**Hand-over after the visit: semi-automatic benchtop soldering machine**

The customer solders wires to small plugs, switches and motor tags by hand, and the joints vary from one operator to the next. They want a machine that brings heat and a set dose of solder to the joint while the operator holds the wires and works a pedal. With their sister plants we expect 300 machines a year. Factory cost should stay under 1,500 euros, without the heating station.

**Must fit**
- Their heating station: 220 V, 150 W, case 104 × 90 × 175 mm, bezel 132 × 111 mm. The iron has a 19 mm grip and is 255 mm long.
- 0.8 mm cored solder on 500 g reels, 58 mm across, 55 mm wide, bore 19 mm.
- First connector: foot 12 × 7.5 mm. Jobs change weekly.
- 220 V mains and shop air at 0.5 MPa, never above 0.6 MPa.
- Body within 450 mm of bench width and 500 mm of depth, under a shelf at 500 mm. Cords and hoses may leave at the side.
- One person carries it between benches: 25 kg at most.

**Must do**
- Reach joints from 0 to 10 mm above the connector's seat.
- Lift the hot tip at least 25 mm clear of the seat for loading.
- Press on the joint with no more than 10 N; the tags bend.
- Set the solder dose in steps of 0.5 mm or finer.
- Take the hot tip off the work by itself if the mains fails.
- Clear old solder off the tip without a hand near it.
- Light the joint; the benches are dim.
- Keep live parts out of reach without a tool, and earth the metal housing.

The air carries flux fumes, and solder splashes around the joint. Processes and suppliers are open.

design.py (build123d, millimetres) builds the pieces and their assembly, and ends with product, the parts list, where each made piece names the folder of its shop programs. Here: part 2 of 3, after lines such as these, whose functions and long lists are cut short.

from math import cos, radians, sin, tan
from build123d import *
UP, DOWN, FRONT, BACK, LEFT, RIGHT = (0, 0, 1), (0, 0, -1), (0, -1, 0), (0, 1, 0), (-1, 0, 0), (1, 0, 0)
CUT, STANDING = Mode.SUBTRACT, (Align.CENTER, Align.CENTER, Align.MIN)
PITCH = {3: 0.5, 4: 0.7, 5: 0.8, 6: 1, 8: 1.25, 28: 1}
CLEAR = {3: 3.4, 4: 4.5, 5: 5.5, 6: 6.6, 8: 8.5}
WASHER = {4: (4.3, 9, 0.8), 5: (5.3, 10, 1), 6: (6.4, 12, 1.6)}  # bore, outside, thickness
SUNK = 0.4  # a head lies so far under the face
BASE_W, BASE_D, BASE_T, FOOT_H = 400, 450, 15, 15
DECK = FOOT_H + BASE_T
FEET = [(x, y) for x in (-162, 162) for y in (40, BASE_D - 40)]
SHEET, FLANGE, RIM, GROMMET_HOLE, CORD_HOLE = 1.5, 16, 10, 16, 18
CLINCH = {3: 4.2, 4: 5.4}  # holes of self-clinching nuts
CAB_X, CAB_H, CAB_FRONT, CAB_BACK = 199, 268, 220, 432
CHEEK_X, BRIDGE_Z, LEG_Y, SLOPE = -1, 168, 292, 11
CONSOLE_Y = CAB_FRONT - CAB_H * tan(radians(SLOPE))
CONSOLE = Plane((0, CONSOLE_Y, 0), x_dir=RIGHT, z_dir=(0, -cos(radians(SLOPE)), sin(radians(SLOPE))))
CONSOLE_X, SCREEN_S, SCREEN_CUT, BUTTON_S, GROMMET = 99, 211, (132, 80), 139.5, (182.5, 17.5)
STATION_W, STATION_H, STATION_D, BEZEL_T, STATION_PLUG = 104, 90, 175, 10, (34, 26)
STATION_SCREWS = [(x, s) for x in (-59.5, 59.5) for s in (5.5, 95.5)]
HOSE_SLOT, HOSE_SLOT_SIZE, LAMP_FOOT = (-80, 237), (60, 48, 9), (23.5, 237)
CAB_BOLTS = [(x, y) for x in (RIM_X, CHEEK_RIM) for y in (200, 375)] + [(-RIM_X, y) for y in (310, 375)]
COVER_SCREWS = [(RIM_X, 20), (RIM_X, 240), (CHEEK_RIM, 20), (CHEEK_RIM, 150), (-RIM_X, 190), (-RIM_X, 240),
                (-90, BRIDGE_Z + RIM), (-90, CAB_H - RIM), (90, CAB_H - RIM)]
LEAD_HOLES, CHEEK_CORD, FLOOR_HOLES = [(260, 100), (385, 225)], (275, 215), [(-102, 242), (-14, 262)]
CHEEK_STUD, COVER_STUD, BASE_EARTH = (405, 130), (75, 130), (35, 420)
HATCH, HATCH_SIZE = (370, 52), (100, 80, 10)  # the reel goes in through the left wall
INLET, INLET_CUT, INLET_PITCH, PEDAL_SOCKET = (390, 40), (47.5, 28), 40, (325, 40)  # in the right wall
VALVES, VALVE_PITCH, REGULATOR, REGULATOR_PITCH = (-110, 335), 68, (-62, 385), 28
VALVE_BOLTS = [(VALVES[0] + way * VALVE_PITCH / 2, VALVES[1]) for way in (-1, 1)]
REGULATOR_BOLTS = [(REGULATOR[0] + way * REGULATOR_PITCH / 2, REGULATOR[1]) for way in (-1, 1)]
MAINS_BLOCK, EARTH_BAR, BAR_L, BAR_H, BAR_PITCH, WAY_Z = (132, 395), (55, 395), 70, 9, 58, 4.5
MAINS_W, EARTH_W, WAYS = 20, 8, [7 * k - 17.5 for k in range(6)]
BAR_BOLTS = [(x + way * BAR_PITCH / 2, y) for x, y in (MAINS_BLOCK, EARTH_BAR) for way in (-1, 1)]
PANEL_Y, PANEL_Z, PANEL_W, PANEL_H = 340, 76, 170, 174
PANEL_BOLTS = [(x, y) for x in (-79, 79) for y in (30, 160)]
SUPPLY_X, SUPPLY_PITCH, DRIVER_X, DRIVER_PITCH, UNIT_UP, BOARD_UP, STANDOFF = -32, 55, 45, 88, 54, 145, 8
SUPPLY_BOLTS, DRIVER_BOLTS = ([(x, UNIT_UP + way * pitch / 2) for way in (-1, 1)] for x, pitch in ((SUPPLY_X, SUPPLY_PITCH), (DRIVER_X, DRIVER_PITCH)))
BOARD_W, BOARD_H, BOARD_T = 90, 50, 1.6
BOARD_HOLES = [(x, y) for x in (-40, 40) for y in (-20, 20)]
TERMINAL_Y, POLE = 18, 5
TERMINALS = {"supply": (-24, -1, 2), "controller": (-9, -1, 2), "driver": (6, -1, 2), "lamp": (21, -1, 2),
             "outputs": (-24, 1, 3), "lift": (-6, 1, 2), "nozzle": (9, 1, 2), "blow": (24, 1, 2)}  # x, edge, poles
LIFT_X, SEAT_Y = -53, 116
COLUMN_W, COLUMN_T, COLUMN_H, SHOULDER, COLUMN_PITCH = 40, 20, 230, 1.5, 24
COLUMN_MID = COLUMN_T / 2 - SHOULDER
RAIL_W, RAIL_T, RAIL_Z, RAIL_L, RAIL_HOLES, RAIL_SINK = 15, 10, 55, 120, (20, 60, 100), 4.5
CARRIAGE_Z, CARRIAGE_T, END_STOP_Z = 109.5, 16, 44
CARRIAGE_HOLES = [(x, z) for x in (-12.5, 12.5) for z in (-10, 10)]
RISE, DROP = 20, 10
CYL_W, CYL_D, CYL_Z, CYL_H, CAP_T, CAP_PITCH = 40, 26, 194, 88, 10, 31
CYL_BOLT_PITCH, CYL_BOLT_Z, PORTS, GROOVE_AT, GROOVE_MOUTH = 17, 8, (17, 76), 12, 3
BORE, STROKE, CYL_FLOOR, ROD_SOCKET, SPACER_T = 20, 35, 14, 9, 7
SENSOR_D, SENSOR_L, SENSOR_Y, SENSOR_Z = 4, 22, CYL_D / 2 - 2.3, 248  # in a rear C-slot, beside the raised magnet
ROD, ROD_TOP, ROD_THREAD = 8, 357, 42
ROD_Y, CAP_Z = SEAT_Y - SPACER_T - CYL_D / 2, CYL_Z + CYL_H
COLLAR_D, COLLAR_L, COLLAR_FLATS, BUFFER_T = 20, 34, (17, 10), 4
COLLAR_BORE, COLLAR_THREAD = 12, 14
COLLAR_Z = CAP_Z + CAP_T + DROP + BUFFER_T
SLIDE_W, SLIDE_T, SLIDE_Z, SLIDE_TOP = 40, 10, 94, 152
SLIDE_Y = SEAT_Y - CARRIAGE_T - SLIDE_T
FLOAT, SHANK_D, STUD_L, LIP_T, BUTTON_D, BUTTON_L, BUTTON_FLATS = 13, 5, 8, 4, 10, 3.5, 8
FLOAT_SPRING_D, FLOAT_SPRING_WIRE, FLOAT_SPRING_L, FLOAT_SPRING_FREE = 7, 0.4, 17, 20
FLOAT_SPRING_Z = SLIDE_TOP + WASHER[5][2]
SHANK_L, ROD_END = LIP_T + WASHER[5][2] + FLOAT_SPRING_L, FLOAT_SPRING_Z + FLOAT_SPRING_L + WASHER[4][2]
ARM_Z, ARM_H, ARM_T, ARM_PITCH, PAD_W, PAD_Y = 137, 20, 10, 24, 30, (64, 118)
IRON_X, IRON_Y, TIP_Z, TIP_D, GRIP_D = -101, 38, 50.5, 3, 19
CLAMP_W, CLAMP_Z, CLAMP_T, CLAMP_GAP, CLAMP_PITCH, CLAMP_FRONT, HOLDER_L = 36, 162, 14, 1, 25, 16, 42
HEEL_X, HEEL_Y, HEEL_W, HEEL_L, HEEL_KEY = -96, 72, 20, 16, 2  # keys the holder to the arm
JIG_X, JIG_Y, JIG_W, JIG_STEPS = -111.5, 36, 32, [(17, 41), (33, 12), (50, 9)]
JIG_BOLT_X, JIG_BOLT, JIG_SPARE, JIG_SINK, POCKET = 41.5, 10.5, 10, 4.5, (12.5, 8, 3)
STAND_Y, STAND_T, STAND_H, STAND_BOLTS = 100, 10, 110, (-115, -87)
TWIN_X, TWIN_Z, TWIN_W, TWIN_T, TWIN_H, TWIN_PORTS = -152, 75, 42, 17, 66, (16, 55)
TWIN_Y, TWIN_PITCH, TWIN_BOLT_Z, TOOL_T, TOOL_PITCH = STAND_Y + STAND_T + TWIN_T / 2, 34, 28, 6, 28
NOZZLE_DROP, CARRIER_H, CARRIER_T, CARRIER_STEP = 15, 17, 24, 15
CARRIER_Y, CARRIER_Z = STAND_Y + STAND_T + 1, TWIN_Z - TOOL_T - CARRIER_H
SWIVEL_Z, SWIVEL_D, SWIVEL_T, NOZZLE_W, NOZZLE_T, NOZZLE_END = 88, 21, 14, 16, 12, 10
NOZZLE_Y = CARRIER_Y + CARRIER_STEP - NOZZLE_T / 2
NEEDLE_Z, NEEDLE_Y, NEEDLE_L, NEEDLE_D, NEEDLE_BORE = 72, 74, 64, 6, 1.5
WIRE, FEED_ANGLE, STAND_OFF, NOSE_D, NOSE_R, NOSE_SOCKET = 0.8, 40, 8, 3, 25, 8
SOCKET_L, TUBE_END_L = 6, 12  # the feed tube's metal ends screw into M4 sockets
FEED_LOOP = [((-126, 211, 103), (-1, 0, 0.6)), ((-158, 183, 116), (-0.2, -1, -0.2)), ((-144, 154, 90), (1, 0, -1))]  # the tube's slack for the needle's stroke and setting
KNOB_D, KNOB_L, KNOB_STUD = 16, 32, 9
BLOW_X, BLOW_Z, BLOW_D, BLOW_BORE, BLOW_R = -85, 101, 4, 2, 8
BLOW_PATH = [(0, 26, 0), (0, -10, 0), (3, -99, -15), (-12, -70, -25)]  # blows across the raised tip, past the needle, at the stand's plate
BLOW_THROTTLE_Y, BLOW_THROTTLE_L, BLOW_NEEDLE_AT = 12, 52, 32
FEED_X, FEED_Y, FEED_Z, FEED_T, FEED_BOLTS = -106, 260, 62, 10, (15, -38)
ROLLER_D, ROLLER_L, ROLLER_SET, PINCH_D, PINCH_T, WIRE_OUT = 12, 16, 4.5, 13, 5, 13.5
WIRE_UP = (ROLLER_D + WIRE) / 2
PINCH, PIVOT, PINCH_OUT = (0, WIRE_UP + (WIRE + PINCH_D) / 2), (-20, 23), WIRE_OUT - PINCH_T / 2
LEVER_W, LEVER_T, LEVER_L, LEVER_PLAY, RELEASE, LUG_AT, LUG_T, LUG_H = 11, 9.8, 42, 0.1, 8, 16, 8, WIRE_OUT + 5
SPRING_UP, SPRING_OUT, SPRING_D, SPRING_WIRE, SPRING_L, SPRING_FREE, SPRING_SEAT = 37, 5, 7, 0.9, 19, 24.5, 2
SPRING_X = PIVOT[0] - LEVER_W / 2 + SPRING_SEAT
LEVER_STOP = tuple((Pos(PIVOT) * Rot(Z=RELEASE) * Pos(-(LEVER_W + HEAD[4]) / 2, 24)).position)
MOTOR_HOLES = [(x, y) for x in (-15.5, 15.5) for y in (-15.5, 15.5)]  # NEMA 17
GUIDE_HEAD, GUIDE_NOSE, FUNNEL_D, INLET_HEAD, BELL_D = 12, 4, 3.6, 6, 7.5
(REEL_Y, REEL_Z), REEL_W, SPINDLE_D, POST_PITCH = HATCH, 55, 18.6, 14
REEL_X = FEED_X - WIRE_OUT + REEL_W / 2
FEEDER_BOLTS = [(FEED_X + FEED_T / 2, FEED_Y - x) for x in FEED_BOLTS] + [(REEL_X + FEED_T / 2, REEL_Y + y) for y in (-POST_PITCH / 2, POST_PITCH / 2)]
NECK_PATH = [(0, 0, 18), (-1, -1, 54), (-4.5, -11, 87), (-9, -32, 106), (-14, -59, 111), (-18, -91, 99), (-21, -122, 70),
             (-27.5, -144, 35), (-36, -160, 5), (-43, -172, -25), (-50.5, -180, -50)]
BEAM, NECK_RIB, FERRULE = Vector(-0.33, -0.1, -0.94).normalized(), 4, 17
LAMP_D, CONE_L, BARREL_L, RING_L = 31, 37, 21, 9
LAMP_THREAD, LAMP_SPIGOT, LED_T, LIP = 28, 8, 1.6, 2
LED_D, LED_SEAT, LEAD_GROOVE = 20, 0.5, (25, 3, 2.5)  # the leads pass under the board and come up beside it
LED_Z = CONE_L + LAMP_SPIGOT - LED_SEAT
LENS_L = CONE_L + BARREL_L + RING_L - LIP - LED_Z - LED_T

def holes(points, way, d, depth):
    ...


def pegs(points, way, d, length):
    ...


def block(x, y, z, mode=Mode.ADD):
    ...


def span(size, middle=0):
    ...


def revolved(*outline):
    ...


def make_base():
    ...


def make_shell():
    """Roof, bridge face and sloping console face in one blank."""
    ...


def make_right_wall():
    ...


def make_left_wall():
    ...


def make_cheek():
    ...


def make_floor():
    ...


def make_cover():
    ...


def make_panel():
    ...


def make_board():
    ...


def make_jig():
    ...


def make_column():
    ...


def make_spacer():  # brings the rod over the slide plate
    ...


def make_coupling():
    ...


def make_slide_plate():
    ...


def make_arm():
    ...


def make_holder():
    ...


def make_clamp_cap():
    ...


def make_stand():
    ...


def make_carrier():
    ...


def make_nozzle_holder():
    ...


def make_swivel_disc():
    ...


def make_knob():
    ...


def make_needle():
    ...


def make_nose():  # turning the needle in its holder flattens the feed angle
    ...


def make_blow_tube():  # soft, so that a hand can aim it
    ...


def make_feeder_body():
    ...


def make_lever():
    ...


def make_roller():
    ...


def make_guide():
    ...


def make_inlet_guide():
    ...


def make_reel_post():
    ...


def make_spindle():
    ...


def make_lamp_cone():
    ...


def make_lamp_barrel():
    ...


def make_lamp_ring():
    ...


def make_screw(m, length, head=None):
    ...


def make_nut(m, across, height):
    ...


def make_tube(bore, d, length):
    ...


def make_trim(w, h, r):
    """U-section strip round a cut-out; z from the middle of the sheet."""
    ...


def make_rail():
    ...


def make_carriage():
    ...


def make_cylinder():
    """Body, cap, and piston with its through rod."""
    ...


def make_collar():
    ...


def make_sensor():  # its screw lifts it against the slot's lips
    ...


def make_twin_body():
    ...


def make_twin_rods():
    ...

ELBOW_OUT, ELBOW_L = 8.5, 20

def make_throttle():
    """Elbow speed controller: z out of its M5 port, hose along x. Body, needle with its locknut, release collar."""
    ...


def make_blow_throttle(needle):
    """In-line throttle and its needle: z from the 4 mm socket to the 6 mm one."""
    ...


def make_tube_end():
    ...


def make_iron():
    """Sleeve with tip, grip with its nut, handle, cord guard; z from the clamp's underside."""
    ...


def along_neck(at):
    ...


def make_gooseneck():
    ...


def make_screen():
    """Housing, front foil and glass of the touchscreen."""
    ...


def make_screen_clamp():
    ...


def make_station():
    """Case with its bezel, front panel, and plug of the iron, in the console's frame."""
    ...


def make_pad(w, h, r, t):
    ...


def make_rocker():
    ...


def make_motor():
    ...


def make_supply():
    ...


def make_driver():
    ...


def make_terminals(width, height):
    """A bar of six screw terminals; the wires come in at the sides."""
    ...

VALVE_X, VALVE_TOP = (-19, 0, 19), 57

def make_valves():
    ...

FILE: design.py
def make_regulator():
    with BuildPart() as unit:
        block(span(40), (-8, 12), (-2, 0))
        block(span(30), (10, 12), (-56, 0))
        block(span(30), (12, 42), (-58, -30))
        pegs([(0, 27, -30)], UP, 22, 20)  # knob
        pegs([(0, 27, -58)], DOWN, 26, 52)  # bowl
        pegs([(0, 42, -43)], BACK, 26, 12)  # gauge
        pegs([(-28, 27, -38)], RIGHT, 12, 56)  # 6 mm push-in fittings
        holes([(x, 0, 0) for x in span(REGULATOR_PITCH)], DOWN, CLEAR[4], 2)
    return unit.part


def make_inlet():
    with BuildPart() as inlet:
        block(span(58), (0, 3), span(48))
        block(span(INLET_CUT[0] - 0.7), (-26, 0), span(INLET_CUT[1] - 0.7))
        block((-21, -1), (-14, 3), span(23), CUT)
        block((10, 21), (3, 6), span(18))
        holes([(0, 0, z) for z in span(INLET_PITCH)], BACK, CLEAR[3], 3)
    return inlet.part


def make_lug():
    with BuildPart() as lug:
        pegs([(0, 0, 0)], UP, 8, 0.8)
        block((0, 9), span(4), (0, 0.8))
        pegs([(8, 0, 2)], RIGHT, 3.8, 7)
        holes([(0, 0, 0)], UP, 4.3, 1)
    return lug.part


# ---- Places

def at(x, y, z, way=UP, x_dir=None):
    return Location(Plane((x, y, z + DECK), x_dir=x_dir or (RIGHT if way[0] == 0 else BACK), z_dir=way))


def on_console(x, s, out=0):
    return Pos(Z=DECK) * Location(CONSOLE) * Pos(x, s, out)


def on_feeder(x=0, y=0, out=0):
    return at(FEED_X, FEED_Y, FEED_Z, LEFT, FRONT) * Pos(x, y, out)


def on_lift(z, way=UP):
    return at(LIFT_X, ROD_Y, z, way)


def on_lamp(z):
    return at(*LAMP_FOOT, CAB_H) * Location(along_neck(1)) * Pos(Z=FERRULE + z)


def on_panel(x=0, y=0, out=0):
    return at(CAB_X - STANDOFF - SHEET, PANEL_Y, PANEL_Z, LEFT, FRONT) * Pos(x, y, out)


def on_board(x=0, y=0, out=0):
    return on_panel(x, BOARD_UP + y, STANDOFF - SHEET + out)


def screws(m, length, points, way):
    screw = make_screw(m, length)
    return [at(*p, way) * screw for p in points]


if __name__ == "__main__":
    sleeve, grip, handle, guard = make_iron()
    throttle, throttle_needle, throttle_collar = make_throttle()
    housing, foil, glass = make_screen()
    case, station_panel, plug = make_station()
    motor, shaft = make_motor()
    cylinder, cylinder_cap, piston = make_cylinder()
    blow_throttle, blow_needle = make_blow_throttle(throttle_needle)
    foot = revolved((6.5, 0), (30, 0), (25, -FOOT_H), (12, -FOOT_H), (12, -5), (6.5, -5))
    grommet = revolved((7, 2), (18, 2), (20, 0), (GROMMET_HOLE, 0), (GROMMET_HOLE, -SHEET), (20, -SHEET), (18, -SHEET - 2), (7, -SHEET - 2))
    small_clinch, clinch = (revolved((m, -0.9), (CLINCH[m], -0.9), (CLINCH[m], 0), (d, 0), (d, h), (m, h)) for m, d, h in ((3, 6.3, 1.5), (4, 7.9, 2)))
    cord_bush = revolved((4.4, 2), (19, 2), (21, 0), (CORD_HOLE, 0), (CORD_HOLE, -SHEET), (19.4, -SHEET), (17, -9), (4.4, -9))
    thin_nut, lug, tube_end, standoff = make_nut(8, 13, 4), make_lug(), make_tube_end(), make_tube(3, CLINCH[3], STANDOFF)
    washer = {m: make_tube(*sizes) for m, sizes in WASHER.items()}
    throttles = [at(LIFT_X + CYL_W / 2, ROD_Y, CYL_Z + z, RIGHT) * Rot(Z=turn) for z, turn in zip(PORTS, (70, -55))]
    throttles += [at(TWIN_X - TWIN_W / 2, TWIN_Y, TWIN_Z + z, LEFT, UP) * Rot(Z=turn) for z, turn in zip(TWIN_PORTS, (25, -10))]
    earths = [at(CHEEK_X, *CHEEK_STUD, RIGHT, UP), at(COVER_STUD[0], CAB_BACK + SHEET, COVER_STUD[1], FRONT, RIGHT)]
    seats = [place * Pos(Z=SHEET) for place in earths] + [at(*BASE_EARTH, 0)]
    pedal, blow_inlet = at(CAB_X, *PEDAL_SOCKET, RIGHT), at(BLOW_X, STAND_Y + BLOW_THROTTLE_Y, BLOW_Z, BACK)
    tube_ends = [at(IRON_X, NEEDLE_Y + NEEDLE_L, NEEDLE_Z, BACK), on_feeder(LUG_AT + LUG_T / 2 + GUIDE_HEAD, WIRE_UP, WIRE_OUT) * Rot(Y=90)]
    station, face, blow = on_console(CONSOLE_X, 0), BEZEL_T - 3, at(BLOW_X, STAND_Y, BLOW_Z)
    swivel_y, stop_z, reel_x = NOZZLE_Y - NOZZLE_T / 2, CARRIER_Z - NOZZLE_DROP - 8, REEL_X - REEL_W - 0.5
    knob_z = NEEDLE_Z - NEEDLE_D / 2 - KNOB_STUD

    assembly = Compound(children=[
        at(0, 0, 0) * make_base(),  # Base plate-1
        *[at(*p, -BASE_T) * foot for p in FEET],  # Foot
        *screws(6, 20, [(*p, -BASE_T - 5) for p in FEET], DOWN),  # Foot screw
        at(JIG_X, JIG_Y, 0) * make_jig(),  # Jig-1
        *screws(3, 10, [(JIG_X + JIG_BOLT_X, y, JIG_STEPS[-1][1] - JIG_SINK) for y in span(2 * JIG_BOLT, JIG_Y)], UP),  # Jig screw

        at(LIFT_X, SEAT_Y, 0) * make_column(),  # Column-1
        *screws(6, 30, [(x, SEAT_Y + COLUMN_MID, -BASE_T - 1.6) for x in span(COLUMN_PITCH, LIFT_X)], DOWN),  # Column screw
        *[at(x, SEAT_Y + COLUMN_MID, -BASE_T, DOWN) * washer[6] for x in span(COLUMN_PITCH, LIFT_X)],  # Column washer
        at(LIFT_X, SEAT_Y, RAIL_Z) * make_rail(),  # Rail-1
        at(LIFT_X, SEAT_Y, CARRIAGE_Z) * make_carriage(),  # Carriage-1
        *screws(3, 12, [(LIFT_X, SEAT_Y - RAIL_T + RAIL_SINK, RAIL_Z + z) for z in RAIL_HOLES], FRONT),  # Rail screw
        *screws(5, 10, [(LIFT_X, SEAT_Y, END_STOP_Z)], FRONT),  # End stop screw
        at(LIFT_X, SEAT_Y, CYL_Z) * make_spacer(),  # Cylinder spacer-1
        on_lift(CYL_Z) * cylinder,  # Cylinder body-1
        on_lift(CAP_Z) * cylinder_cap,  # Cylinder cap-1
        *screws(4, 12, [(x, ROD_Y, CAP_Z + CAP_T - 4 - SUNK) for x in span(CAP_PITCH, LIFT_X)], UP),  # Cap screw
        *screws(4, 40, [(x, ROD_Y - CYL_D / 2 + 4 + SUNK, CYL_Z + CYL_BOLT_Z) for x in span(CYL_BOLT_PITCH, LIFT_X)], FRONT),  # Cylinder screw
        on_lift(0) * piston,  # Piston-1
        on_lift(COLLAR_Z) * make_collar(),  # Stop collar-1
        on_lift(COLLAR_Z - BUFFER_T) * make_tube(CLEAR[8], COLLAR_D, BUFFER_T),  # Buffer-1
        on_lift(COLLAR_Z + COLLAR_L) * thin_nut,  # Collar locknut-1

        on_lift(FLOAT_SPRING_Z + FLOAT_SPRING_L) * make_coupling(),  # Coupling-1
        on_lift(FLOAT_SPRING_Z + FLOAT_SPRING_L) * washer[4],  # Rod washer-1
        on_lift(FLOAT_SPRING_Z) * make_tube(FLOAT_SPRING_D - 2 * FLOAT_SPRING_WIRE, FLOAT_SPRING_D, FLOAT_SPRING_L),  # Float spring-1
        on_lift(SLIDE_TOP) * washer[5],  # Spring seat-1
        at(LIFT_X + GROOVE_AT, ROD_Y + SENSOR_Y, SENSOR_Z) * make_sensor(),  # Home sensor-1
        *[place * throttle for place in throttles],  # Throttle
        *[place * throttle_needle for place in throttles],  # Throttle needle
        *[place * throttle_collar for place in throttles],  # Throttle collar

        at(LIFT_X, SLIDE_Y, CARRIAGE_Z) * make_slide_plate(),  # Slide plate-1
        *screws(3, 10, [(LIFT_X + x, SLIDE_Y + 3 + SUNK, CARRIAGE_Z + z) for x, z in CARRIAGE_HOLES], FRONT),  # Carriage screw
        at(LIFT_X, SLIDE_Y, ARM_Z) * make_arm(),  # Cross arm-1
        *screws(4, 16, [(x, SLIDE_Y - ARM_T + 4 + SUNK, ARM_Z + ARM_H / 2) for x in span(ARM_PITCH, LIFT_X)], FRONT),  # Arm screw
        at(IRON_X, IRON_Y, CLAMP_Z) * make_holder(),  # Iron holder-1
        at(HEEL_X, HEEL_Y, CLAMP_Z + CLAMP_T) * washer[5],  # Holder washer-1
        *screws(5, 35, [(HEEL_X, HEEL_Y, CLAMP_Z + CLAMP_T + WASHER[5][2])], UP),  # Holder screw
        at(IRON_X, IRON_Y, CLAMP_Z) * make_clamp_cap(),  # Clamp cap-1
        *screws(4, 20, [(x, IRON_Y - CLAMP_FRONT + 4 + SUNK, CLAMP_Z + CLAMP_T / 2) for x in span(CLAMP_PITCH, IRON_X)], FRONT),  # Clamp screw
        at(IRON_X, IRON_Y, CLAMP_Z) * sleeve,  # Iron tip-1
        at(IRON_X, IRON_Y, CLAMP_Z) * grip,  # Iron grip-1
        at(IRON_X, IRON_Y, CLAMP_Z) * handle,  # Iron handle-1
        at(IRON_X, IRON_Y, CLAMP_Z) * guard,  # Cord guard-1

        at(0, STAND_Y, 0) * make_stand(),  # Nozzle stand-1
        *screws(5, 25, [(x, STAND_Y + STAND_T / 2, -BASE_T - 1) for x in STAND_BOLTS], DOWN),  # Stand screw
        *[at(x, STAND_Y + STAND_T / 2, -BASE_T, DOWN) * washer[5] for x in STAND_BOLTS],  # Stand washer
        at(TWIN_X, TWIN_Y, TWIN_Z) * make_twin_body(),  # Twin cylinder-1
        at(TWIN_X, TWIN_Y, TWIN_Z) * make_twin_rods(),  # Twin rods-1
        *screws(3, 25, [(x, TWIN_Y + TWIN_T / 2, TWIN_Z + TWIN_BOLT_Z) for x in span(TWIN_PITCH, TWIN_X)], BACK),  # Twin screw
        at(TWIN_X, CARRIER_Y, CARRIER_Z) * make_carrier(),  # Nozzle carrier-1
        *screws(3, 18, [(x, TWIN_Y, CARRIER_Z + 3 + SUNK) for x in span(TOOL_PITCH, TWIN_X)], DOWN),  # Carrier screw
        at(IRON_X, NOZZLE_Y, SWIVEL_Z) * make_nozzle_holder(),  # Nozzle holder-1
        at(IRON_X, swivel_y, SWIVEL_Z, FRONT) * make_swivel_disc(),  # Swivel disc-1
        *screws(5, 35, [(IRON_X, swivel_y - SWIVEL_T, SWIVEL_Z)], FRONT),  # Swivel screw
        at(IRON_X, NEEDLE_Y + NEEDLE_L, NEEDLE_Z, FRONT) * make_needle(),  # Needle-1
        at(IRON_X, NEEDLE_Y, NEEDLE_Z) * make_nose(),  # Needle nose-1
        *[place * tube_end for place in tube_ends],  # Tube end
        at(IRON_X, NOZZLE_Y, knob_z) * make_knob(),  # Needle knob-1
        *screws(8, 45, [(TWIN_X, TWIN_Y, stop_z)], UP),  # Stop bolt
        at(TWIN_X, TWIN_Y, 0) * thin_nut,  # Stop locknut-1
        blow * make_blow_tube(),  # Blow tube-1
        blow_inlet * blow_throttle,  # Blow throttle-1
        blow_inlet * blow_needle,  # Blow throttle needle-1
        *screws(3, 12, [(BLOW_X, STAND_Y + STAND_T / 2, BLOW_Z + BLOW_D / 2 + 12)], UP),  # Tube screw
        *screws(3, 16, [(IRON_X, STAND_Y + STAND_T / 2, SWIVEL_Z + SWIVEL_D / 2 + 16)], UP),  # Limit screw

        on_feeder() * make_feeder_body(),  # Feeder body-1
        *screws(4, 25, [(*p, -BASE_T) for p in FEEDER_BOLTS], DOWN),  # Feeder screw
        on_feeder() * motor,  # Motor-1
        on_feeder() * shaft,  # Motor shaft-1
        *[on_feeder(*p, -3 - SUNK) * make_screw(3, 10) for p in MOTOR_HOLES],  # Motor screw
        on_feeder(out=1) * make_roller(),  # Drive roller-1
        on_feeder(0, -6, 1 + ROLLER_SET) * Rot(X=90) * revolved((0, -4), (2.3, -4), (3, -3.6), (3, 0), (0, 0)),  # Roller set screw-1
        on_feeder() * make_lever(),  # Pinch lever-1
        on_feeder(*PIVOT) * revolved((0, -9.5), (5, -9.5), (5, 0), (5.95, 0), (5.95, 10), (10, 10), (10, 14.5), (0, 14.5)),  # Lever pivot-1
        on_feeder(*PINCH, PINCH_OUT) * make_tube(4, 6.9, PINCH_T),  # Pinch inner ring-1
        on_feeder(*PINCH, PINCH_OUT) * make_tube(7.1, PINCH_D, PINCH_T),  # Pinch roller-1
        on_feeder(*PINCH, PINCH_OUT + PINCH_T) * make_screw(4, 12),  # Pinch screw-1
        on_feeder(*LEVER_STOP) * make_screw(4, 8),  # Lever stop-1
        on_feeder(SPRING_X, SPRING_UP, SPRING_OUT) * Rot(Y=-90) * make_tube(SPRING_D - 2 * SPRING_WIRE, SPRING_D, SPRING_L),  # Pinch spring-1
        on_feeder(LUG_AT + LUG_T / 2, WIRE_UP, WIRE_OUT) * Rot(Y=90) * make_guide(),  # Wire guide-1
        on_feeder(-LUG_AT - LUG_T / 2, WIRE_UP, WIRE_OUT) * Rot(Y=-90) * make_inlet_guide(),  # Inlet guide-1
        on_feeder(0, WIRE_UP, WIRE_OUT) * Rot(Y=90) * Cylinder(WIRE / 2, 80),  # Solder wire-1
        at(REEL_X, REEL_Y, 0) * make_reel_post(),  # Reel post-1
        at(REEL_X, REEL_Y, REEL_Z, LEFT) * make_spindle(),  # Reel spindle-1
        at(REEL_X - 0.25, REEL_Y, REEL_Z, LEFT) * revolved((19, 0), (58, 0), (58, 2), (52, 2), (52, REEL_W - 2), (58, REEL_W - 2), (58, REEL_W), (19, REEL_W)),  # Solder reel-1
        at(reel_x - 13.8, REEL_Y, REEL_Z, RIGHT) * revolved((6, 0), (12, 0), (12, 7.8), (24, 7.8), (24, 13.8), (6, 13.8)),  # Reel nut-1

        at(0, 0, 0) * make_shell(),  # Cabinet shell-1
        at(0, 0, 0) * make_right_wall(),  # Right wall-1
        at(0, 0, 0) * make_left_wall(),  # Left wall-1
        at(0, 0, 0) * make_cheek(),  # Cheek-1
        at(0, 0, 0) * make_floor(),  # Bridge floor-1
        *[at(*p, SHEET) * clinch for p in CAB_BOLTS],  # Foot nut
        *[at(*p, -BASE_T, DOWN) * washer[4] for p in CAB_BOLTS],  # Cabinet washer
        *screws(4, 20, [(*p, -BASE_T - 0.8) for p in CAB_BOLTS], DOWN),  # Cabinet screw
        at(0, CAB_BACK, 0) * make_cover(),  # Rear cover-1
        *[at(x, CAB_BACK - SHEET, z, FRONT) * small_clinch for x, z in COVER_SCREWS],  # Cover nut
        *screws(3, 6, [(x, CAB_BACK + SHEET, z) for x, z in COVER_SCREWS], BACK),  # Cover screw
        *[place * cord_bush for place in (on_console(*GROMMET), at(CHEEK_X, *CHEEK_CORD, LEFT))],  # Cord bush
        at(HOSE_SLOT[0], CAB_FRONT + SHEET / 2, HOSE_SLOT[1], FRONT) * make_trim(*HOSE_SLOT_SIZE),  # Slot trim-1
        at(SHEET / 2 - CAB_X, *HATCH, RIGHT) * make_trim(*HATCH_SIZE),  # Window trim-1
        *[place * grommet for place in (*(at(CHEEK_X, *p, LEFT) for p in LEAD_HOLES), *(at(*p, BRIDGE_Z, DOWN) for p in FLOOR_HOLES))],  # Grommet
        at(*VALVES, BRIDGE_Z + SHEET) * make_valves(),  # Valve block-1
        *screws(4, 10, [(*p, BRIDGE_Z) for p in VALVE_BOLTS], DOWN),  # Valve screw
        at(*REGULATOR, BRIDGE_Z) * make_regulator(),  # Filter regulator-1
        *[at(*p, BRIDGE_Z + SHEET) * clinch for p in REGULATOR_BOLTS],  # Floor nut
        *screws(4, 8, [(*p, BRIDGE_Z - 2) for p in REGULATOR_BOLTS], DOWN),  # Regulator screw
        at(CAB_X, *INLET) * Rot(Z=-90) * make_inlet(),  # Mains inlet-1
        *[at(CAB_X - SHEET, INLET[0], z, LEFT) * small_clinch for z in span(INLET_PITCH, INLET[1])],  # Inlet nut
        *screws(3, 8, [(CAB_X + 3, INLET[0], z) for z in span(INLET_PITCH, INLET[1])], RIGHT),  # Inlet screw
        pedal * revolved((0, -12), (12, -12), (12, 0), (15, 0), (15, 2), (12, 2), (12, 7), (9, 7), (9, -2), (0, -2)),  # Pedal socket-1
        pedal * Pos(Z=-SHEET - 3) * make_nut(12, 15, 3),  # Socket nut-1
        *[place * revolved((0, 0), (4, 0), (4, 12), (0, 12)) for place in earths],  # Earth stud
        *[place * make_tube(4.3, 8, 0.5) for place in seats],  # Earth washer
        *[place * Pos(Z=0.5) * lug for place in seats],  # Earth lug
        *screws(4, 8, [(*BASE_EARTH, 1.3)], UP),  # Earth screw
        *[place * Pos(Z=SHEET + 1.3) * make_nut(4, 7, 3.2) for place in earths],  # Earth nut
        at(*MAINS_BLOCK, 0) * make_terminals(MAINS_W, 20),  # Mains terminal block-1
        at(*EARTH_BAR, 0) * make_terminals(EARTH_W, BAR_H),  # Earth bar-1
        *screws(4, 16, [(*p, BAR_H) for p in BAR_BOLTS], UP),  # Terminal screw

        on_panel() * make_panel(),  # Mounting plate-1
        *[on_panel(*p, -SHEET - STANDOFF) * standoff for p in PANEL_BOLTS],  # Plate standoff
        *[on_panel(*p) * make_screw(3, 8) for p in PANEL_BOLTS],  # Plate screw
        on_panel(SUPPLY_X, UNIT_UP) * make_supply(),  # Power supply-1
        on_panel(DRIVER_X, UNIT_UP) * make_driver(),  # Stepper driver-1
        *[on_panel(*p, -SHEET) * Rot(X=180) * make_screw(3, 6) for p in SUPPLY_BOLTS],  # Supply screw
        *[on_panel(*p, -SHEET) * Rot(X=180) * clinch for p in DRIVER_BOLTS],  # Driver nut
        *[on_panel(*p, 3) * make_screw(4, 8) for p in DRIVER_BOLTS],  # Driver screw
        *[on_board(*p, -STANDOFF) * standoff for p in BOARD_HOLES],  # Standoff
        on_board() * make_board(),  # Interface board-1
        *[on_board(*p, BOARD_T) * make_screw(3, 6) for p in BOARD_HOLES],  # Board screw

        on_console(CONSOLE_X, SCREEN_S) * housing,  # Touchscreen-1
        on_console(CONSOLE_X, SCREEN_S) * foil,  # Screen foil-1
        on_console(CONSOLE_X, SCREEN_S) * glass,  # Screen glass-1
        *[on_console(x, SCREEN_S) * Rot(Z=turn) * Pos(Y=SCREEN_CUT[1] / 2 - 0.75) * make_screen_clamp() for x in span(80, CONSOLE_X) for turn in (0, 180)],  # Screen clamp
        on_console(CONSOLE_X, BUTTON_S) * revolved((0, -38), (22, -38), (22, 0), (29, 0), (29, 7), (27, 10), (22.1, 10), (22.1, 1), (0, 1)),  # Button body-1
        on_console(CONSOLE_X, BUTTON_S) * revolved((0, 4), (22, 4), (22, 9), (20, 9.6), (0, 9.6)),  # Button cap-1
        on_console(CONSOLE_X, BUTTON_S, -SHEET - 5) * make_nut(22, 27, 5),  # Button nut-1
        station * case,  # Station-1
        station * station_panel,  # Station panel-1
        station * Pos(0, 69, face) * make_pad(22, 12, 0.5, 0.5),  # Station display-1
        *[station * Pos(x, 41.5, face) * make_pad(11, 6.5, 3.2, 2) for x in (-15.5, 0, 15.5)],  # Station key
        station * Pos(-40, 23.5, face - 1) * make_pad(21, 16, 0.1, 2.5),  # Rocker frame-1
        station * Pos(-40, 23.5, face + 1.5) * make_rocker(),  # Rocker-1
        station * Pos(*STATION_PLUG, face) * plug,  # Station socket-1
        *[station * Pos(*p, -SHEET) * Rot(X=180) * small_clinch for p in STATION_SCREWS],  # Station nut
        *[station * Pos(*p, BEZEL_T - 3 - SUNK) * make_screw(3, 10) for p in STATION_SCREWS],  # Station screw

        at(*LAMP_FOOT, CAB_H) * make_gooseneck(),  # Gooseneck-1
        at(*LAMP_FOOT, CAB_H - SHEET, DOWN) * make_tube(8.4, 15, 0.8),  # Lamp washer-1
        at(*LAMP_FOOT, CAB_H - SHEET - 0.8, DOWN) * thin_nut,  # Lamp nut-1
        on_lamp(0) * make_lamp_cone(),  # Lamp cone-1
        on_lamp(CONE_L) * make_lamp_barrel(),  # Lamp barrel-1
        on_lamp(CONE_L + BARREL_L) * make_lamp_ring(),  # Lamp ring-1
        on_lamp(LED_Z) * revolved((0, 0), (LED_D, 0), (LED_D, LED_T), (8, LED_T), (8, LED_T + 1.5), (0, LED_T + 1.5)),  # LED module-1
        on_lamp(LED_Z + LED_T) * revolved((0, 3), (8.4, 3), (8.4, 0), (12, 0), (23.8, LENS_L - 3), (23.8, LENS_L), (0, LENS_L)),  # Lens-1
    ])

    def pt(x, y, z):
        return [x, y, z + DECK]

    def spot(place, x=0, y=0, z=0):
        return list((place * Pos(x, y, z)).position)

    def heading(place, way=UP):
        return list(Vector(spot(place, *way)) - place.position)

    def copies(name, count):
        return [f"{name}-{k + 1}" for k in range(count)]

    def put(names, way, travel=40, **more):
        return {"put": [n if n[0] == "@" or n[-1].isdigit() else n + "-1" for n in names.split(", ")] if isinstance(names, str) else names,
                "from": list(way), "travel": travel, **more}

    def group(name, first, *steps):
        return {"group": name, "steps": [{"put": put(first, UP)["put"]}, *steps]}

    def made(material, finish, *names, **more):
        return {n: {"folder": n.lower().replace(" ", "_"), "material": material, "finish": finish, **more} for n in names}

    def bought(what, *names, **more):
        return {n: {"bought": what, "finish": "stainless steel", **more} if what.startswith("ISO4762") else {"bought": what, **more} for n in names}

    def unit(what, material, grams, threads=(), **finishes):
        """The parts of one bought unit, each as a finish or (finish, its own material); the first carries the mass and the threads."""
        looks = {n.replace("_", " "): f if isinstance(f, tuple) else (f, material) for n, f in finishes.items()}
        parts = [(n, {"bought": what, "finish": f, "material": m}) for n, (f, m) in looks.items()]
        parts[0][1].update(grams=grams, threads=list(threads))
        return dict(parts)

    def threads(points, way, d, length, male=False, pitch=None):
        return [{"male": male, "d": d, "pitch": pitch or PITCH[d], "from": list(Vector(p)), "to": list(Vector(p) + Vector(way) * length)} for p in points]

    def male(z, way, d, length, pitch=None):
        return threads([(0, 0, z)], way, d, length, True, pitch)

    def female(z, way, d, length, pitch=None):
        return threads([(0, 0, z)], way, d, length, False, pitch)

    def cable(d, finish, *through):
        return {"d": d, "finish": finish, "through": [["frame", *p] if len(p) == 2 else list(p) for p in through]}

    def hose(k, valve, *through):
        elbow, outlet = throttles[k], (VALVES[0] + VALVE_X[valve], VALVES[1] + (8 if k % 2 else -8), BRIDGE_Z + SHEET + VALVE_TOP)
        return cable(6, ORANGE, (spot(elbow, ELBOW_L - 2, 0, ELBOW_OUT), heading(elbow, RIGHT)), *through, (pt(*outlet), DOWN))

    def terminal(name, arriving=False):
        x, edge, _ = TERMINALS[name]
        return spot(on_board(x, edge * (TERMINAL_Y + 4), BOARD_T + 4)), (0, 0, -edge if arriving else edge)

    def lamp_lead(finish, side):
        pole, way = terminal("lamp")
        rings = [at(*LAMP_FOOT, CAB_H) * Location(along_neck(k / 12)) for k in range(13)]
        inside = [at(*LAMP_FOOT, CAB_H - 12), *rings, on_lamp(LED_Z - 5)]
        outward, rim = heading(on_lamp(0), (side, 0, 0)), side * (LED_D / 2 + 1.2)
        return cable(1.3, finish, (spot(Pos(pole), y=-side * POLE / 2), way), (pt(160, 319 - side, 186), LEFT), (pt(50, 275 - side, 225), (-1, -1, 0.3)),
                     *[(spot(place, side * 0.8), heading(place)) for place in inside], (spot(on_lamp(LED_Z - 1), side * 5), outward),
                     (spot(on_lamp(LED_Z - 1), side * (LED_D / 2 - 0.5)), outward), (spot(on_lamp(LED_Z + 1), rim), beam),
                     (spot(on_lamp(LED_Z + LED_T + 0.6), side * (LED_D / 2 - 1.5)), heading(on_lamp(0), (-side, 0, -0.3))))

    def way_in(bar, width, k, side=-1):
        """The k-th way of a terminal bar, from its front or its back."""
        return pt(bar[0] + WAYS[k], bar[1] + side * (width / 2 - 2), WAY_Z)

    def mains_leads(k, starts, *through):
        """Live, neutral and earth of one appliance, each to a way of its own."""
        ends = way_in(MAINS_BLOCK, MAINS_W, 5 - k), way_in(MAINS_BLOCK, MAINS_W, 2 - k), way_in(EARTH_BAR, EARTH_W, 5 - k)
        return [cable(2.5, core, start, *[(pt(x - 3 * n, y - 3 * n, z), way) for (x, y, z), way in through],
                      (pt(end[0], 370 - 5 * k, 12 + 3 * n), (-0.3, 0.3, -1)), (end, BACK)) for n, (core, start, end) in enumerate(zip(cores, starts, ends))]

    def bond(k, *through):
        return cable(2.5, cores[2], (way_in(EARTH_BAR, EARTH_W, k, 1), BACK), *through, lugs[k])

    ALU, WHITE, ORANGE, ANODISED = "aluminium 6061-T6", "#e4e4e2 paint", "#f04a10 plastic", "#1c1c1e anodised"
    BLACK, BLACK_STEEL = "black rubber", "blackened steel"
    CYLINDER = f"free-mount air cylinder, bore {BORE}, adjustable stroke {STROKE}, through rod, with magnet and rubber bumpers"
    console_out, beam = list(CONSOLE.z_dir), list(BEAM)
    console_in = [-v for v in console_out]
    mains = [(pt(CAB_X - 26, INLET[0] + y, INLET[1]), LEFT) for y in (16, 4, -12)]
    supply = [(spot(on_panel(SUPPLY_X + x, UNIT_UP - 49.5, 10)), DOWN) for x in (-28, -14, 0, 20)]
    driver = [spot(on_panel(DRIVER_X + x, UNIT_UP + 39, 18)) for x in (-16, 0, 16)]
    station_back = [(pt(CONSOLE_X + x, CONSOLE_Y + STATION_D, 70), BACK) for x in (30, 20, 10)]
    screen_back = [spot(on_console(CONSOLE_X + x, SCREEN_S - 33, -42)) for x in (40, 25, 10, -5, -20, -35)]
    lugs = [(spot(place, 15, 0, 2.5), heading(place, LEFT)) for place in seats]
    ports = [(spot(elbow, ELBOW_L - 6, 0, ELBOW_OUT), spot(on_lift(CYL_Z + z), BORE / 2 - 2)) for elbow, z in zip(throttles, PORTS)]
    blow_mouths = spot(blow, *Line(*BLOW_PATH[:2]) @ 0.1), spot(blow, *Line(*BLOW_PATH[-2:]) @ 0.95)
    cores = ("brown plastic", "blue plastic", "#9cb820 plastic")

    product = {
        "name": "Benchtop pneumatic soldering machine",
        "yearly": 300,
        "pieces": {
            **made(ALU, WHITE, "Base plate"),
            **made("steel DC01", WHITE, "Cabinet shell", "Right wall", "Left wall", "Cheek", "Bridge floor"),
            **made("aluminium 5052-H32", WHITE, "Rear cover"),
            **made("aluminium 5052-H32", "aluminium", "Mounting plate"),
            **made(ALU, "aluminium", "Jig", "Column", "Cylinder spacer", "Slide plate", "Cross arm", "Iron holder", "Clamp cap",
                   "Nozzle stand", "Nozzle carrier", "Swivel disc"),
            **made(ALU, ANODISED, "Feeder body", "Pinch lever"),
            **made(ALU, ANODISED, "Nozzle holder", threads=female(NEEDLE_Z - SWIVEL_Z, DOWN, 5, NOZZLE_END)),
            **made(ALU, ANODISED, "Needle knob", threads=male(0, UP, 5, KNOB_STUD)),
            **made(ALU, "aluminium", "Reel post", threads=threads([(0, 0, REEL_Z)], RIGHT, 6, FEED_T)),
            **made(ALU, "aluminium", "Reel spindle", threads=male(0, DOWN, 6, FEED_T) + male(REEL_W + 0.5, UP, 6, 12)),
            **made(ALU, "polished aluminium", "Lamp cone", threads=male(CONE_L, UP, LAMP_THREAD, LAMP_SPIGOT) + female(0, UP, 8, 10, 1)),
            **made(ALU, "polished aluminium", "Lamp barrel", threads=female(0, UP, LAMP_THREAD, BARREL_L)),
            **made(ALU, "polished aluminium", "Lamp ring", threads=male(0, DOWN, LAMP_THREAD, LAMP_SPIGOT)),
            **made("stainless steel 303", "stainless steel", "Coupling", threads=male(0, UP, 4, STUD_L)),
            **made("stainless steel 303", "stainless steel", "Drive roller"),
            **made("stainless steel 304", "stainless steel", "Pinch spring", "Float spring"),
            **made("stainless steel 304", BLACK_STEEL, "Needle", "Needle nose"),
            **made("brass C360", "brass", "Wire guide", "Inlet guide", threads=male(0, DOWN, 5, LUG_T)),
            **made("brass C260", "#9a7a48 brass", "Blow tube"),
            **made("FR4", "green", "Interface board"),
            **bought("ISO4762 M3x6", "Cover screw", "Supply screw", "Board screw"),
            **bought("ISO4762 M3x8", "Inlet screw", "Plate screw"),
            **bought("ISO4762 M3x10", "Jig screw", "Carriage screw", "Motor screw", "Station screw", finish=BLACK_STEEL),
            **bought("ISO4762 M3x12", "Rail screw", finish=BLACK_STEEL),
            **bought("ISO4762 M3x12", "Tube screw"),
            **bought("ISO4762 M3x16", "Limit screw"),
            **bought("ISO4762 M3x18", "Carrier screw"),
            **bought("ISO4762 M3x25", "Twin screw"),
            **bought("ISO4762 M4x8", "Lever stop", "Regulator screw", "Earth screw", "Driver screw"),
            **bought("ISO4762 M4x10", "Valve screw"),
            **bought("ISO4762 M4x12", "Pinch screw", "Cap screw"),
            **bought("ISO4762 M4x16", "Arm screw", "Terminal screw"),
            **bought("ISO4762 M4x20", "Clamp screw", "Cabinet screw"),
            **bought("ISO4762 M4x25", "Feeder screw"),
            **bought("ISO4762 M4x40", "Cylinder screw"),
            **bought("ISO4762 M5x10", "End stop screw"),
            **bought("ISO4762 M5x25", "Stand screw"),
            **bought("ISO4762 M5x35", "Swivel screw", "Holder screw"),
            **bought("ISO4762 M6x20", "Foot screw"),
            **bought("ISO4762 M6x30", "Column screw"),
            **bought("ISO4762 M8x45", "Stop bolt"),
            **bought("ISO4026 M3x4", "Roller set screw"),
            **bought("ISO4035 M8", "Collar locknut", "Stop locknut"),
            **bought("ISO4035 M8x1", "Lamp nut"),
            **bought("ISO4032 M4", "Earth nut"),
            **bought("ISO7089 M4", "Cabinet washer", "Rod washer"),
            **bought("ISO7089 M5", "Stand washer", "Holder washer", "Spring seat"),
            **bought("ISO7089 M6", "Column washer"),
            **bought("DIN466 M6", "Reel nut"),
            **bought("CLINCH M3", "Cover nut", "Inlet nut", "Station nut"),
            **bought("CLINCH M4", "Foot nut", "Floor nut", "Driver nut"),
            **bought("STANDOFF M3x8", "Standoff", "Plate standoff"),
            **bought("STUD M4x12", "Earth stud"),
            **bought("BEARING 624", "Pinch inner ring", "Pinch roller"),
            **bought("shoulder screw 6 x 10, M5", "Lever pivot", material="steel", finish=BLACK_STEEL, threads=male(0, DOWN, 5, 9.5)),
            **unit("rubber foot 30 x 15 with steel washer", "rubber", 12, Foot=BLACK),
            **unit("cable grommet for a 16 mm hole", "rubber", 2, Grommet=BLACK),
            **unit("edge trim for 1.5 mm sheet", "rubber", 2, Slot_trim=BLACK),
            **unit("edge trim for 1.5 mm sheet, long", "rubber", 5, Window_trim=BLACK),
            **unit("split strain-relief bush for a 4.5 mm cord and an 18 mm hole", "TPE", 2, Cord_bush=BLACK),
            **unit("in-line throttle valve, push-in 6 to 4 mm", "PBT", 10, Blow_throttle="black plastic", Blow_throttle_needle=("nickel", "brass")),
            **unit("crimped M4 end of a PTFE solder feed tube 4 x 1.5", "brass", 2, male(0, DOWN, 4, SOCKET_L - 0.5), Tube_end="nickel"),
            **unit(CYLINDER, "aluminium", 190, threads([(CYL_W / 2, 0, z) for z in PORTS], LEFT, 5, 5.5) + threads([(x, 0, CYL_H) for x in span(CAP_PITCH)], DOWN, 4, 7),
                   Cylinder_body="aluminium", Cylinder_cap="aluminium"),
            **unit(CYLINDER, "steel", 90, male(ROD_TOP, DOWN, ROD, ROD_THREAD) + female(ROD_END, UP, 4, ROD_SOCKET), Piston="chrome"),
            **unit("the cylinder's stroke-adjusting nut M8, with polyurethane pad", "steel", 60, female(COLLAR_L, DOWN, ROD, COLLAR_THREAD),
                   Stop_collar="#8a7156 steel", Buffer=("#d8d6cf plastic", "TPU")),
            **unit("finger-safe mains terminal block 250 V 16 A, three ways each for live and neutral", "PA6 V0", 35, Mains_terminal_block="grey plastic"),
            **unit("earth terminal bar, six ways", "brass", 35, Earth_bar="brass"),
            **unit("toothed lock washer M4", "steel", 0.2, Earth_washer="zinc steel"),
            **unit("toothed lock washer M8", "steel", 0.6, Lamp_washer="zinc steel"),
            **unit("ring terminal M4", "copper", 1, Earth_lug="tin"),
            **unit("reed sensor 24 V for a 4 mm C-slot, with clamp screw", "PA6", 0.4, Home_sensor="black plastic"),
            **unit("miniature ball rail 15 x 120 with carriage", "steel", 60,
                   threads([(x, -CARRIAGE_T, z) for x, z in CARRIAGE_HOLES], BACK, 3, 4.5), Carriage="steel", Rail="#5d5860 steel"),
            **unit("twin-rod air cylinder, bore 10, stroke 20", "aluminium", 100,
                   threads([(-TWIN_W / 2, 0, z) for z in TWIN_PORTS], RIGHT, 5, 5), Twin_cylinder="aluminium"),
            **unit("twin-rod air cylinder, bore 10, stroke 20", "steel", 45, threads([(x, 0, 0) for x in span(TOOL_PITCH)], DOWN, 3, TOOL_T), Twin_rods="steel"),
            **unit("elbow speed controller M5 with sealing washer, for 6 mm hose", "PBT", 6, male(0, DOWN, 5, 4), Throttle="black plastic",
                   Throttle_needle=("nickel", "brass"), Throttle_collar="#2040a0 plastic"),
            **unit("manifold with two 5/2 and one normally shut 3/2 solenoid valve, 24 V 2.5 W", "aluminium", 400, threads([(x, 0, 0) for x in span(VALVE_PITCH)], UP, 4, 10),
                   Valve_block="aluminium"),
            **unit("filter regulator 0.7 MPa with gauge and bracket", "aluminium", 200, Filter_regulator="grey plastic"),
            **unit("high-frequency soldering iron 150 W with thermocouple", "PA6-GF30", 75, Iron_grip="#12181e plastic", Iron_handle="#14484c plastic",
                   Cord_guard=(BLACK, "rubber")),
            **unit("high-frequency soldering iron 150 W with thermocouple", "stainless steel", 25, Iron_tip="stainless steel"),
            **unit("soldering station 220 V 150 W with fuse and thermal cut-out", "ABS", 2600, Station=("#3a4152 paint", "aluminium"), Station_panel="#b4b7ba plastic",
                   Station_display="#8c1030 plastic", Station_key="#3f6878 plastic", Rocker_frame="black plastic", Rocker="#d02818 plastic", Station_socket=("nickel", "zinc")),
            **unit("4.3 inch touchscreen with PLC 24 V 5 W", "ABS", 320, Touchscreen="#24262a plastic", Screen_foil="#8a8c96 plastic",
                   Screen_glass=("#d4d8e4 plastic", "glass"), Screen_clamp=("zinc steel", "steel")),
            **unit("push button 22 mm 24 V", "zinc", 40, male(0, DOWN, 22, 20, 1.5), Button_body="chrome", Button_cap=("#30c8a0 plastic", "PC")),
            **unit("stepper motor NEMA 17 x 34, 24 V 1 A", "steel", 230, threads([(*p, -FEED_T) for p in MOTOR_HOLES], DOWN, 3, 4.5),
                   Motor=BLACK_STEEL, Motor_shaft="steel"),
            **unit("stepper driver 24 V 2 A", "aluminium", 180, Stepper_driver="black paint"),
            **unit("enclosed power supply 220 V to 24 V 50 W", "aluminium", 230, threads([(0, y) for y in span(SUPPLY_PITCH)], UP, 3, 5), Power_supply="aluminium"),
            **unit("IEC C14 mains inlet with switch and 3 A fuse", "PA6", 35, Mains_inlet="black plastic"),
            **unit("pedal socket, 12 mm, 2 pins", "zinc", 8, male(0, DOWN, 12, 10, 1), Pedal_socket="nickel"),
            **unit("nut M12 x 1", "brass", 2, female(0, UP, 12, 3, 1), Socket_nut="nickel"),
            **unit("nut M22 x 1.5", "zinc", 6, female(0, UP, 22, 5, 1.5), Button_nut="zinc steel"),
            **unit("gooseneck 9.5 x 380 with M8 x 1 ends", "steel", 130,
                   male(0, DOWN, 8, 8, 1) + threads([Vector(NECK_PATH[-1]) + BEAM * FERRULE], BEAM, 8, 8, True, 1), Gooseneck="chrome"),
            **unit("LED module 18 V 1.5 W on a 20 mm board", "aluminium", 2, LED_module="white"),
            **unit("collimator lens 24 mm", "acrylic", 5, Lens="clear"),
            **bought("cored solder 0.8 mm", "Solder wire", material="tin", finish="tin", grams=0.3),
            **bought("reel of cored solder, 500 g", "Solder reel", material="tin", finish="tin", grams=520, prop=True),
        },
        "bodies": {
            "frame": ["Base plate-1"],
            "rod": ["Piston-1", "Coupling-1", "Rod washer-1"],
            "head": ["Slide plate-1", "Carriage-1", "Spring seat-1", "Cross arm-1", "Iron holder-1", "Holder screw-1", "Holder washer-1", "Clamp cap-1",
                     "Iron tip-1", "Iron grip-1", "Iron handle-1", "Cord guard-1", *copies("Carriage screw", 4), *copies("Arm screw", 2), *copies("Clamp screw", 2)],
            "collar": ["Stop collar-1", "Buffer-1"],
            "locknut": ["Collar locknut-1"],
            "nozzle": ["Twin rods-1", "Nozzle carrier-1", "Nozzle holder-1", "Swivel disc-1", "Swivel screw-1", "Needle-1", "Needle nose-1", "Tube end-1", "Needle knob-1",
                       *copies("Carrier screw", 2)],
            "roller": ["Motor shaft-1", "Drive roller-1", "Roller set screw-1"],
            "lever": ["Pinch lever-1", "Pinch inner ring-1", "Pinch screw-1"],
            "pinch": ["Pinch roller-1"],
            "wire": ["Solder wire-1"],
            "reel": ["Solder reel-1"],
            "button": ["Button cap-1"],
        },
        "joins": [
            *[[name, "Cabinet shell-1", "weld"] for name in ("Right wall-1", "Left wall-1", "Cheek-1", "Bridge floor-1")],  # TIG, ground flush
            ["Bridge floor-1", "Left wall-1", "weld"], ["Bridge floor-1", "Cheek-1", "weld"],
            *[[nut, name + "-1", "press"] for nut, name in zip(copies("Foot nut", 6), ["Right wall"] * 2 + ["Cheek"] * 2 + ["Left wall"] * 2)],
            *[[nut, name + "-1", "press"] for nut, name in zip(copies("Cover nut", 9), ["Right wall"] * 2 + ["Cheek"] * 2 + ["Left wall"] * 2 + ["Bridge floor"] + ["Cabinet shell"] * 2)],
            *[[nut, "Cabinet shell-1", "press"] for nut in copies("Station nut", 4)],
            *[[nut, "Right wall-1", "press"] for nut in copies("Inlet nut", 2) + copies("Plate standoff", 4)],
            *[[nut, "Bridge floor-1", "press"] for nut in copies("Floor nut", 2)],
            *[[nut, "Mounting plate-1", "press"] for nut in copies("Standoff", 4) + copies("Driver nut", 2)],
            ["Earth stud-1", "Cheek-1", "press"], ["Earth stud-2", "Rear cover-1", "press"],
            *[[a + "-1", b + "-1", "glue"] for a, b in (("Coupling", "Piston"), ("Limit screw", "Nozzle stand"),
              ("Roller set screw", "Drive roller"), ("Lever pivot", "Feeder body"), ("Pinch screw", "Pinch lever"), ("Reel spindle", "Reel post"))],  # thread locker
            ["Needle nose-1", "Needle-1", "solder"],  # silver, by torch
            ["Blow tube-1", "Blow throttle-1", "press"],  # pushed in, and gripped by the fitting's toothed collet
            ["LED module-1", "Lamp cone-1", "glue"],
            ["Iron grip-1", "Clamp cap-1", "clamp"],
            ["Home sensor-1", "Cylinder body-1", "clamp"],  # its own screw lifts it against the lips of the C-slot
        ],
        "joints": [
            {"name": "lift", "type": "slide", "on": "frame", "moves": "rod", "at": spot(on_lift(CYL_Z)), "axis": UP, "range": [-DROP, RISE],
             "holds_by": ["Piston-1", "Cylinder body-1"]},  # the seals hold it with the air off; at work the air holds it on a stop
            {"name": "float", "type": "slide", "on": "rod", "moves": "head", "at": spot(on_lift(CARRIAGE_Z)), "axis": UP, "range": [0, FLOAT]},
            {"name": "locknut", "type": "screw", "on": "rod", "moves": "locknut", "at": spot(on_lift(COLLAR_Z)), "axis": UP, "pitch": PITCH[8], "range": [0, 15 * 360],
             "comes_out": True},
            {"name": "collar", "type": "screw", "on": "rod", "moves": "collar", "at": spot(on_lift(COLLAR_Z)), "axis": UP, "pitch": PITCH[8], "range": [-8 * 360, 26 * 360],
             "after": {"locknut": 15 * 360}, "comes_out": True, "holds_by": ["Collar locknut-1", "Stop collar-1"]},
            {"name": "nozzle", "type": "slide", "on": "frame", "moves": "nozzle", "at": pt(TWIN_X, TWIN_Y, TWIN_Z), "axis": UP, "range": [-NOZZLE_DROP, 0],
             "holds_by": ["Twin rods-1", "Twin cylinder-1"]},  # its seals hold it with the air off; at work the air holds it on a stop
            {"name": "feed", "type": "hinge", "on": "frame", "moves": "roller", "at": spot(on_feeder()), "axis": RIGHT},
            {"name": "wire", "type": "slide", "on": "frame", "moves": "wire", "at": spot(on_feeder(0, WIRE_UP, WIRE_OUT)), "axis": FRONT, "range": [0, 70], "comes_out": True},
            {"name": "release", "type": "hinge", "on": "frame", "moves": "lever", "at": spot(on_feeder(*PIVOT)), "axis": LEFT, "range": [0, RELEASE]},
            {"name": "pinch", "type": "hinge", "on": "lever", "moves": "pinch", "at": spot(on_feeder(*PINCH, WIRE_OUT)), "axis": LEFT},
            {"name": "reel", "type": "hinge", "on": "frame", "moves": "reel", "at": pt(REEL_X, REEL_Y, REEL_Z), "axis": RIGHT},  # the wire pulls it round
            {"name": "start", "type": "slide", "on": "frame", "moves": "button", "at": spot(on_console(CONSOLE_X, BUTTON_S)), "axis": console_in, "range": [0, 3]},
        ],
        "stops": [
            {"joint": "lift", "at": -DROP, "between": ["Buffer-1", "Cylinder cap-1"]},
            {"joint": "lift", "at": RISE, "between": ["Piston-1", "Cylinder cap-1"]},
            *[{"joint": "float", "at": end, "between": ["Slide plate-1", "Coupling-1"]} for end in (0, FLOAT)],
            {"joint": "nozzle", "at": -NOZZLE_DROP, "between": ["Nozzle carrier-1", "Stop bolt-1"]},
            {"joint": "nozzle", "at": 0, "between": ["Swivel disc-1", "Limit screw-1"]},
            {"joint": "release", "at": RELEASE, "between": ["Pinch lever-1", "Lever stop-1"]},
        ],
        "couples": [{"follows": "wire", "drive": "feed", "between": ["Solder wire-1", "Drive roller-1"], "friction": True},
                    {"follows": "pinch", "drive": "wire", "between": ["Pinch roller-1", "Solder wire-1"], "friction": True}],
        "springs": [{"copy": "Pinch spring-1", "from": ["lever", spot(on_feeder(SPRING_X, SPRING_UP, SPRING_OUT))],
                     "to": ["frame", spot(on_feeder(SPRING_X - SPRING_L, SPRING_UP, SPRING_OUT))]},
                    {"copy": "Float spring-1", "from": ["head", spot(on_lift(FLOAT_SPRING_Z))], "to": ["rod", spot(on_lift(FLOAT_SPRING_Z + FLOAT_SPRING_L))]}],
        "cables": [
            hose(0, 2, (pt(-30, 135, 236), (-0.4, 1, -0.1)), (pt(-58, CAB_FRONT, 230), (-0.2, 1, 0.1)), (pt(-82, 300, 250), (-0.2, 1, 0.1))),
            hose(1, 2, (pt(-38, 140, 243), (-0.5, 1, 0.1)), (pt(-62, CAB_FRONT, 242), (-0.2, 1, 0)), (pt(-80, 315, 257), (-0.2, 1, 0.1))),
            hose(2, 1, (pt(-178, 136, 145), (0.25, 0, 1)), (pt(-153, 134, 178), (1, 0.3, 0.8)), (pt(-88, 165, 208), (1, 1.2, 0.4)), (pt(-78, CAB_FRONT, 221), (-0.1, 1, 0.2)),
                 (pt(-102, 300, 248), (-0.3, 1, 0.1))),

            hose(3, 1, (pt(-160, 120, 187), (1, 0.2, 0.9)), (pt(-123, 150, 202), (1, 0.8, 0.3)), (pt(-86, 180, 215), (0.4, 1, 0.3)), (pt(-86, CAB_FRONT, 226), (-0.2, 1, 0.3)),
                 (pt(-108, 315, 256), (-0.1, 1, 0.1))),
            cable(6, ORANGE, (spot(blow_inlet, z=BLOW_THROTTLE_L - 2), BACK), (pt(-90, 200, 108), (-0.2, 1, 0.5)), (pt(*FLOOR_HOLES[0], BRIDGE_Z), UP),
                  (pt(-125, 295, 243), (-0.1, 1, 0.4)), (pt(VALVES[0] + VALVE_X[0], VALVES[1] - 8, BRIDGE_Z + SHEET + VALVE_TOP), DOWN)),
            cable(6, ORANGE, (pt(REGULATOR[0] + 28, REGULATOR[1] + 27, BRIDGE_Z - 38), RIGHT), (pt(-6, 380, 130), FRONT), (pt(-4.5, 275, 140), (0, -1, 0.3)),
                  (pt(*FLOOR_HOLES[1], BRIDGE_Z), UP), (pt(-20, 290, 195), (-0.2, 1, -0.2)), (pt(VALVES[0] + VALVE_PITCH / 2 + 19, VALVES[1] - 15, BRIDGE_Z + SHEET + 9), LEFT)),
            cable(4.5, BLACK, ("head", pt(IRON_X, IRON_Y, CLAMP_Z + 144), UP), ("head", pt(-99, 55, 313), (0.1, 1, -0.2)), (pt(-105, 140, 258), (0, 1, -0.7)),
                  (pt(-98, CAB_FRONT, 219), (0.3, 1, 0)), (pt(CHEEK_X, *CHEEK_CORD), RIGHT), (pt(100, 280, 150), (1, -0.3, -0.6)), (pt(170, 235, 95), DOWN),
                  (spot(on_console(*GROMMET)), console_out),
                  (pt(185, 132, 8), (-0.7, -1, 0)), (pt(150, 120, 24), (-1, 0.5, 0.5)), (spot(station, *STATION_PLUG, face + 29), console_in)),
            cable(4, "white plastic", ("nozzle", spot(tube_ends[0], z=TUBE_END_L), BACK), *[(pt(*p), way) for p, way in FEED_LOOP],
                  (spot(tube_ends[1], z=TUBE_END_L), BACK)),
            cable(WIRE, "tin", (spot(on_feeder(-40, WIRE_UP, WIRE_OUT)), BACK), (pt(FEED_X - WIRE_OUT, REEL_Y, REEL_Z + 26.4), BACK)),
